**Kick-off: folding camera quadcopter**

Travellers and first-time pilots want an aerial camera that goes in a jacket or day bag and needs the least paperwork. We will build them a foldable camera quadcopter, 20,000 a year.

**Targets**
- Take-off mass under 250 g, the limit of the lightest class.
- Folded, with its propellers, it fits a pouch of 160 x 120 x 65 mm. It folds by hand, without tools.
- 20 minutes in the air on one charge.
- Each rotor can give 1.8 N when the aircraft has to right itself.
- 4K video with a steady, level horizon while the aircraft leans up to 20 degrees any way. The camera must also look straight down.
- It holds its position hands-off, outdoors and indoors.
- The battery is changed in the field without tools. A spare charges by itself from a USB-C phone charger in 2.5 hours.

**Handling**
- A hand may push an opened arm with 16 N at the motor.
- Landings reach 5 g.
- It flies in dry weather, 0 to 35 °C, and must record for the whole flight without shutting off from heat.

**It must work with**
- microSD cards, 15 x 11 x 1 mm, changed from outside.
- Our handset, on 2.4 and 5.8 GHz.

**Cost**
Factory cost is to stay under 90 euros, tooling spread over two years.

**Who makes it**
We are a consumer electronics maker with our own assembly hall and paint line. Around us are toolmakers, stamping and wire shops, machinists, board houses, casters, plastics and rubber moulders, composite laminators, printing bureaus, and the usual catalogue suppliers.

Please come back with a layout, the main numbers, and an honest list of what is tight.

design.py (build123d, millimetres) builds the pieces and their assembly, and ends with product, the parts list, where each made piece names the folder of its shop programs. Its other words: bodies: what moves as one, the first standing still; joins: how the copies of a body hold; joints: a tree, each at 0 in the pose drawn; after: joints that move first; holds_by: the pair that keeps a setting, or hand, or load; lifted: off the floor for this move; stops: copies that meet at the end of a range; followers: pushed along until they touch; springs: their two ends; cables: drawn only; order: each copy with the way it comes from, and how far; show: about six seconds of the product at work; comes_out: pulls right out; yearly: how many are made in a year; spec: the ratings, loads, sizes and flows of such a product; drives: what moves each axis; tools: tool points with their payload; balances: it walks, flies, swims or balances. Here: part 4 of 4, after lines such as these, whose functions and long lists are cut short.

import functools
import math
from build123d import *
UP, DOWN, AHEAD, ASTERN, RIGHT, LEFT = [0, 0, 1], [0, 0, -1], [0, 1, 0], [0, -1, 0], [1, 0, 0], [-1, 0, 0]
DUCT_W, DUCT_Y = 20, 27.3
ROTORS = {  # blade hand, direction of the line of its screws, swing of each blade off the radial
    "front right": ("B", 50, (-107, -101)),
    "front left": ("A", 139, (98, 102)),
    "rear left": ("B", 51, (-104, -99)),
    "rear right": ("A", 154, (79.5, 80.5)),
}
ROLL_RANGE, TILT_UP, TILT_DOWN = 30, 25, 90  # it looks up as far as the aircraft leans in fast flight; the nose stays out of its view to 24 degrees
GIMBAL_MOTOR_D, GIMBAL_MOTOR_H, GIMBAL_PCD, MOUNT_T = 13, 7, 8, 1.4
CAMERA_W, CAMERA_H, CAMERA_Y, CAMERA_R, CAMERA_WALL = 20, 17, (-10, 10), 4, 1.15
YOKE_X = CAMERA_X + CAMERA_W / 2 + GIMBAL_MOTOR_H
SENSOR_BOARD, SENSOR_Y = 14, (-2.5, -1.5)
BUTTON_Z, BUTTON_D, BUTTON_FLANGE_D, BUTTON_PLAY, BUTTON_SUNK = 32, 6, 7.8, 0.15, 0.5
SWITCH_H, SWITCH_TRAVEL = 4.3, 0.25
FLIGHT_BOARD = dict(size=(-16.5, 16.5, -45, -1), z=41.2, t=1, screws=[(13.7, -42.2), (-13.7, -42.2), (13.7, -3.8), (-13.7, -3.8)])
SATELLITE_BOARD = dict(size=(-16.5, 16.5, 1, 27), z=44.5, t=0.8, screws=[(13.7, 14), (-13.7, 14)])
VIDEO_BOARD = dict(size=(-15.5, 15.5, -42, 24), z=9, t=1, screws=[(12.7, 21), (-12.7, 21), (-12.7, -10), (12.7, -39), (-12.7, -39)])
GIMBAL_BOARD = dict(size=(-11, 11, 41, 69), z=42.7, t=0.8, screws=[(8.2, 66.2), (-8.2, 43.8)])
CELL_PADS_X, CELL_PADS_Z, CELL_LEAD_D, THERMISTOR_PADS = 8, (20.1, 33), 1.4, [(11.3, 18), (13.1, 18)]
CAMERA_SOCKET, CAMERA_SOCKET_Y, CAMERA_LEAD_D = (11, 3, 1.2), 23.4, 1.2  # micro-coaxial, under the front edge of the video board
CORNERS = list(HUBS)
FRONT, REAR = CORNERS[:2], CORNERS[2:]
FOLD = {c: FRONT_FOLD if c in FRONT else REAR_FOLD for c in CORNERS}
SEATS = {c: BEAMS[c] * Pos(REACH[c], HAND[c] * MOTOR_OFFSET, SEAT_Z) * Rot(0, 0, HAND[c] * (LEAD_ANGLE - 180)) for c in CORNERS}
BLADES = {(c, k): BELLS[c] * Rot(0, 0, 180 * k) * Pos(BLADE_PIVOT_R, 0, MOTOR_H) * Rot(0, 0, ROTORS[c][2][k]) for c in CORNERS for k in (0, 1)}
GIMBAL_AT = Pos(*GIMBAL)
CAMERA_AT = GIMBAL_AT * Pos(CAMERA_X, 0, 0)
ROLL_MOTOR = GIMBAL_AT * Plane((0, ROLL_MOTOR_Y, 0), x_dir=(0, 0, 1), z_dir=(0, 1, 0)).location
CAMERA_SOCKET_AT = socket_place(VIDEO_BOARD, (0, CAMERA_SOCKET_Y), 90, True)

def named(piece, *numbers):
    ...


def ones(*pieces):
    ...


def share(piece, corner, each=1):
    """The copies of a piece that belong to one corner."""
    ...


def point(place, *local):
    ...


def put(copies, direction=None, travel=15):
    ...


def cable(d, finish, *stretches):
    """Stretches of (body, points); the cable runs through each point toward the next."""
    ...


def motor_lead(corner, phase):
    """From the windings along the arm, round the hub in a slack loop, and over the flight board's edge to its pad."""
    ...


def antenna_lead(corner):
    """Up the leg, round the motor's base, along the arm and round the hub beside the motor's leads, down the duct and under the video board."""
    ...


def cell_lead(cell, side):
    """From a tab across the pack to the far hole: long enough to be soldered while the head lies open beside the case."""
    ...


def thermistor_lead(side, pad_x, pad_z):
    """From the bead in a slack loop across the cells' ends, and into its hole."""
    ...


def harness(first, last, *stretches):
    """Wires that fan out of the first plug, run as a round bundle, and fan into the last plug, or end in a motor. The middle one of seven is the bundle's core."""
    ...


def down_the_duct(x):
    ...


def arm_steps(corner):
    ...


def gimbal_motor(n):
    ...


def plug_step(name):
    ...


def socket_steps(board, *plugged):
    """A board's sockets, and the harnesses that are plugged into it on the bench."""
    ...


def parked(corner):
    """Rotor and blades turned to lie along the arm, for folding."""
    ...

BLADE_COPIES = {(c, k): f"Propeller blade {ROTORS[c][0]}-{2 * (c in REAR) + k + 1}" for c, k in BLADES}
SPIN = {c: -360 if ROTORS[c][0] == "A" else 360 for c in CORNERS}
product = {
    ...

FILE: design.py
    # Pack rail: two cells in series, 7.4 V, 5.5 A mean and 13 A peak, through the battery board's 15 A fuse and protection switches, four of the six blades and the flight board's 2 milliohm shunt.
    #   It is charged from USB-C, 5 V 1.5 A, by the battery board's boost charger, which reads a thermistor on the cells. Pulling the pack cuts all drives; the stop command comes from the handset.
    # Rotor motors: one EFM8 controller with its back-EMF network and a bridge of six transistors each on the flight board, on the pack rail; three 28 AWG leads through each arm.
    #   One motor may draw 4.6 A to right the aircraft; the flight controller reads the shunt and holds the whole draw to 13 A, under the blades' 14 A and the cells' 16 A.
    # 3.3 V, 0.2 A, from the flight board's regulator, which the key switches: controller, motor controllers, inertial sensor, barometer, and by the six-way satellite harness the receiver and the compass.
    #   Without it, resistors hold all 24 gates off.
    # Camera rail: the pack rail behind a switch and a 2 A fuse on the flight board, 0.6 A mean and 1.2 A peak, on seven-way harnesses: two contacts for plus and three for the return.
    #   The video harness takes it and a serial line to the video board; its converters give 3.3 V and 0.9 V to processor, radio, card and both cameras.
    #   The gimbal harness takes it, 0.3 A mean and 0.8 A peak, and a serial line on to the gimbal board; each gimbal motor's six-way harness carries three phases and its Hall encoder.
    # The camera's micro-coaxial lead carries its supply, its clock, its image lanes and its inertial sensor. Two coaxial leads join the radio to the antennas in the front legs.
    "cables": [
        *(motor_lead(c, phase) for c in CORNERS for phase in range(3)),
        *(antenna_lead(c) for c in FRONT),  # threaded bare from the hub, then soldered to the antenna
        *harness("flight to satellite", "satellite", ("frame", [(-5.5, 6, 42.8)])),
        *harness("flight to video", "video to flight", ("frame", [(6.5, 8, 40.5), (6, 22, 39.5), (6, 26.2, 37), *down_the_duct(6)])),
        *harness("gimbal", "video to gimbal", ("frame", [(-1.5, 33, 44), (-5.5, 28, 38), *down_the_duct(-6)])),
        *harness("roll motor", None, ("frame", [(-16.5, 52.5, 44.5), (-17, 46.5, 43), (-14, 41, 40.5), (-8, 39.3, 35), (-6.3, 39.3, 26), (-8.5, 39.8, 20), (-10.5, 42.5, 17)] + [point(ROLL_MOTOR, 0, -r, 0.9) for r in (9, 6.5)])),
        # the tilt motor's harness is glued to the yoke's web, and leaves it near the roll axis in a free loop
        *harness("tilt motor", None, ("frame", [(16.5, 55, 42), (15, 55.5, 35.5), (8, 55.8, 30)]),
                 ("yoke", [point(GIMBAL_AT, *p) for p in ((2, -15.3, 9), (0.8, -15.3, 3.5), (3.5, -15.3, -0.8), (YOKE_X - 4, -13.5, -1.3), (YOKE_X - 1.7, -9.5, -0.8), (YOKE_X - 1, -GIMBAL_MOTOR_D / 2, 0))])),
        # the camera's lead hangs in a free loop 40 long, of which roll and tilt take up 28 at most
        cable(CAMERA_LEAD_D, "black plastic", ("camera", [point(CAMERA_AT, 0, y, 0) for y in (SENSOR_Y[0], CAMERA_Y[0] + 2, CAMERA_Y[0] - 0.5)]),
              ("yoke", [point(GIMBAL_AT, *p) for p in ((-6.5, -14.5, 0.5), (-11.5, -14.8, 4.5), (-12, -14, 10.5))]),
              ("frame", [(-6.5, 58, 31), (-2, 58, 34.5), (0, 56, 38.3), (0, 52, 39.7), (0, 44, 39.7), (0, 34, 39.7), (0, 29, 37), *down_the_duct(0)[:2], (0, DUCT_Y + 0.8, 11.8),
                         point(CAMERA_SOCKET_AT, 3.3, 0, 0), point(CAMERA_SOCKET_AT, 1.2, 0, 0.65)])),
        *(cell_lead(cell, side) for cell in (0, 1) for side in (1, -1)),
        *(thermistor_lead(side, *pad) for side, pad in zip((-1, 1), THERMISTOR_PADS)),
    ],
    "order": [
        put(["Chassis-1"]),
        *(step for c in REAR + FRONT for step in arm_steps(c)),
        {"group": "flight board", "steps": [put(["Flight board-1"]), put(["Battery plug-1"], DOWN), put(["Barometer foam-1"], UP), *socket_steps(FLIGHT_BOARD)]},
        put(["@flight board"], UP), put(named("Board screw", 1, 2, 3, 4), UP),
        {"group": "camera", "steps": [put(["Camera right half-1"]), put(gimbal_motor(2), RIGHT), put(named("Gimbal screw", 10, 11, 12), LEFT), put(ones("Camera module", "Camera lens"), LEFT, 20),
                                      put(["Camera left half-1"], LEFT), put(named("Camera screw", 1, 2), LEFT)]},
        {"group": "gimbal board", "steps": [put(["Gimbal board-1"]), *socket_steps(GIMBAL_BOARD)]},
        {"group": "gimbal", "steps": [put(["Gimbal yoke-1"]), put(gimbal_motor(1), ASTERN), put(named("Gimbal screw", 4, 5, 6), AHEAD), put(["@camera"], LEFT, 30), put(named("Gimbal screw", 7, 8, 9), RIGHT),
                                      put(["Gimbal base-1"], ASTERN, 50), put(named("Gimbal screw", 1, 2, 3), ASTERN), put(["@gimbal board"], UP), put(named("Board screw", 7, 8), UP),
                                      plug_step("roll motor"), plug_step("tilt motor")]},
        put(named("Damper", 1, 2, 3, 4), UP), {"put": ["@gimbal"], "path": [[0, 0, 2], [0, -1, 0], [0, 0, 45]]},  # the lens passes behind the nose, and the camera's lead is fed down the duct
        {"group": "video board", "steps": [put(["Video board-1"]), put(ones("Image processor", "Radio module", "Positioning camera", "Camera socket", "Card socket") + named("Antenna socket", 1, 2), DOWN),
                                           *socket_steps(VIDEO_BOARD, "video to flight", "video to gimbal")]},
        put(["@video board"], DOWN), put(named("Video screw", 1, 2), DOWN),  # its two harnesses are fed up the duct, and plugged in on the open deck
        plug_step("flight to video"), plug_step("gimbal"), put(["Camera plug-1"], AHEAD, 2.5), put(named("Antenna plug", 1, 2), DOWN),
        put(["Thermal pad-1"], DOWN), put(["Heat sink-1"], DOWN), put(named("Heat sink screw", 1, 2, 3), DOWN),
        {"group": "belly", "steps": [put(["Belly cover-1"]), put(named("Foot", 1, 2), DOWN)]},
        put(["@belly"], DOWN), put(named("Belly screw", 1, 2, 3, 4), DOWN),
        {"group": "satellite board", "steps": [put(["Satellite board-1"]), put(["Satellite receiver-1"], UP), *socket_steps(SATELLITE_BOARD, "satellite")]},
        plug_step("flight to satellite"), put(["@satellite board"], UP), put(named("Board screw", 5, 6), UP),
        {"group": "battery board", "steps": [put(["Battery board-1"]), put(ones("Switch body", "Switch plunger"), ASTERN), put(["USB socket-1"], ASTERN), put(["Battery socket-1"], AHEAD)]},
        {"group": "latch", "steps": [put(["Battery latch-1"]), put(["Latch spring-1"], DOWN)]},
        {"group": "battery head", "steps": [put(["Battery cap-1"]), put(ones("Tail light lens", "Power button"), AHEAD), put(["@battery board"], AHEAD), put(named("Battery board screw", 1, 2), AHEAD), put(["@latch"], AHEAD)]},
        {"group": "cells", "steps": [put(["Cell-1"]), put(["Cell tape-1"], DOWN), put(["Cell thermistor-1"], ASTERN), put(["Cell film-1"], UP), put(["Cell-2"], UP), put(named("Cell pad", 1, 2), UP)]},
        {"group": "battery", "steps": [put(["Battery case-1"]), put(["@cells"], ASTERN, 75), put(["@battery head"], ASTERN)]},  # the leads are soldered to the open face of the board first
        put(["@battery"], ASTERN, 85),
        put(["Top shell-1"], UP, 35), put(named("Shell screw", 1, 2, 3, 4), DOWN, 25),
        *(put([BLADE_COPIES[c, k] for c in CORNERS], UP) for k in (0, 1)), put(named("Blade screw", *range(1, 9)), UP),
    ],
    "show": [
        {"move": {"power key": BUTTON_PLAY + SWITCH_TRAVEL}, "seconds": 0.2}, {"move": {"power key": 0}, "light": True, "seconds": 0.2},
        {"move": {f"{c} blade {k + 1}": -ROTORS[c][2][k] for c, k in BLADES}, "seconds": 0.5},
        *({"move": {**{f"{c} rotor": turns * SPIN[c] for c in CORNERS}, "gimbal roll": roll, "gimbal tilt": tilt}, "seconds": 1.1, "steady": True}
          for turns, roll, tilt in ((2, -25, -TILT_UP), (4, 25, 35), (6, 0, TILT_DOWN))),
        {"move": {**{joint: to + 6 * SPIN[c] * joint.endswith("rotor") for c in CORNERS for joint, to in parked(c).items()}, "gimbal tilt": 0}, "seconds": 0.7},
        *({"move": {f"{c} fold": FOLD[c] for c in arms}, "seconds": 0.9} for arms in (REAR, FRONT)),
    ],
    "spec": {
        "grams": 249, "volts": 7.4, "watts": 35, "run_hours": 0.33, "size": [None, None, 56],
        "loads": [  # a rotor's full thrust; a hand that opens an arm against its stop; a landing at 5 g on the two legs
            *({"on": share("Motor base", c)[0], "newtons": 1.8, "way": UP, "at": point(SEATS[c])} for c in CORNERS),
            *({"joint": f"{c} fold", "newtons": 16} for c in CORNERS),
            *({"on": share("Leg boot", c)[0], "newtons": 6, "way": UP} for c in FRONT),
        ],
    },
}
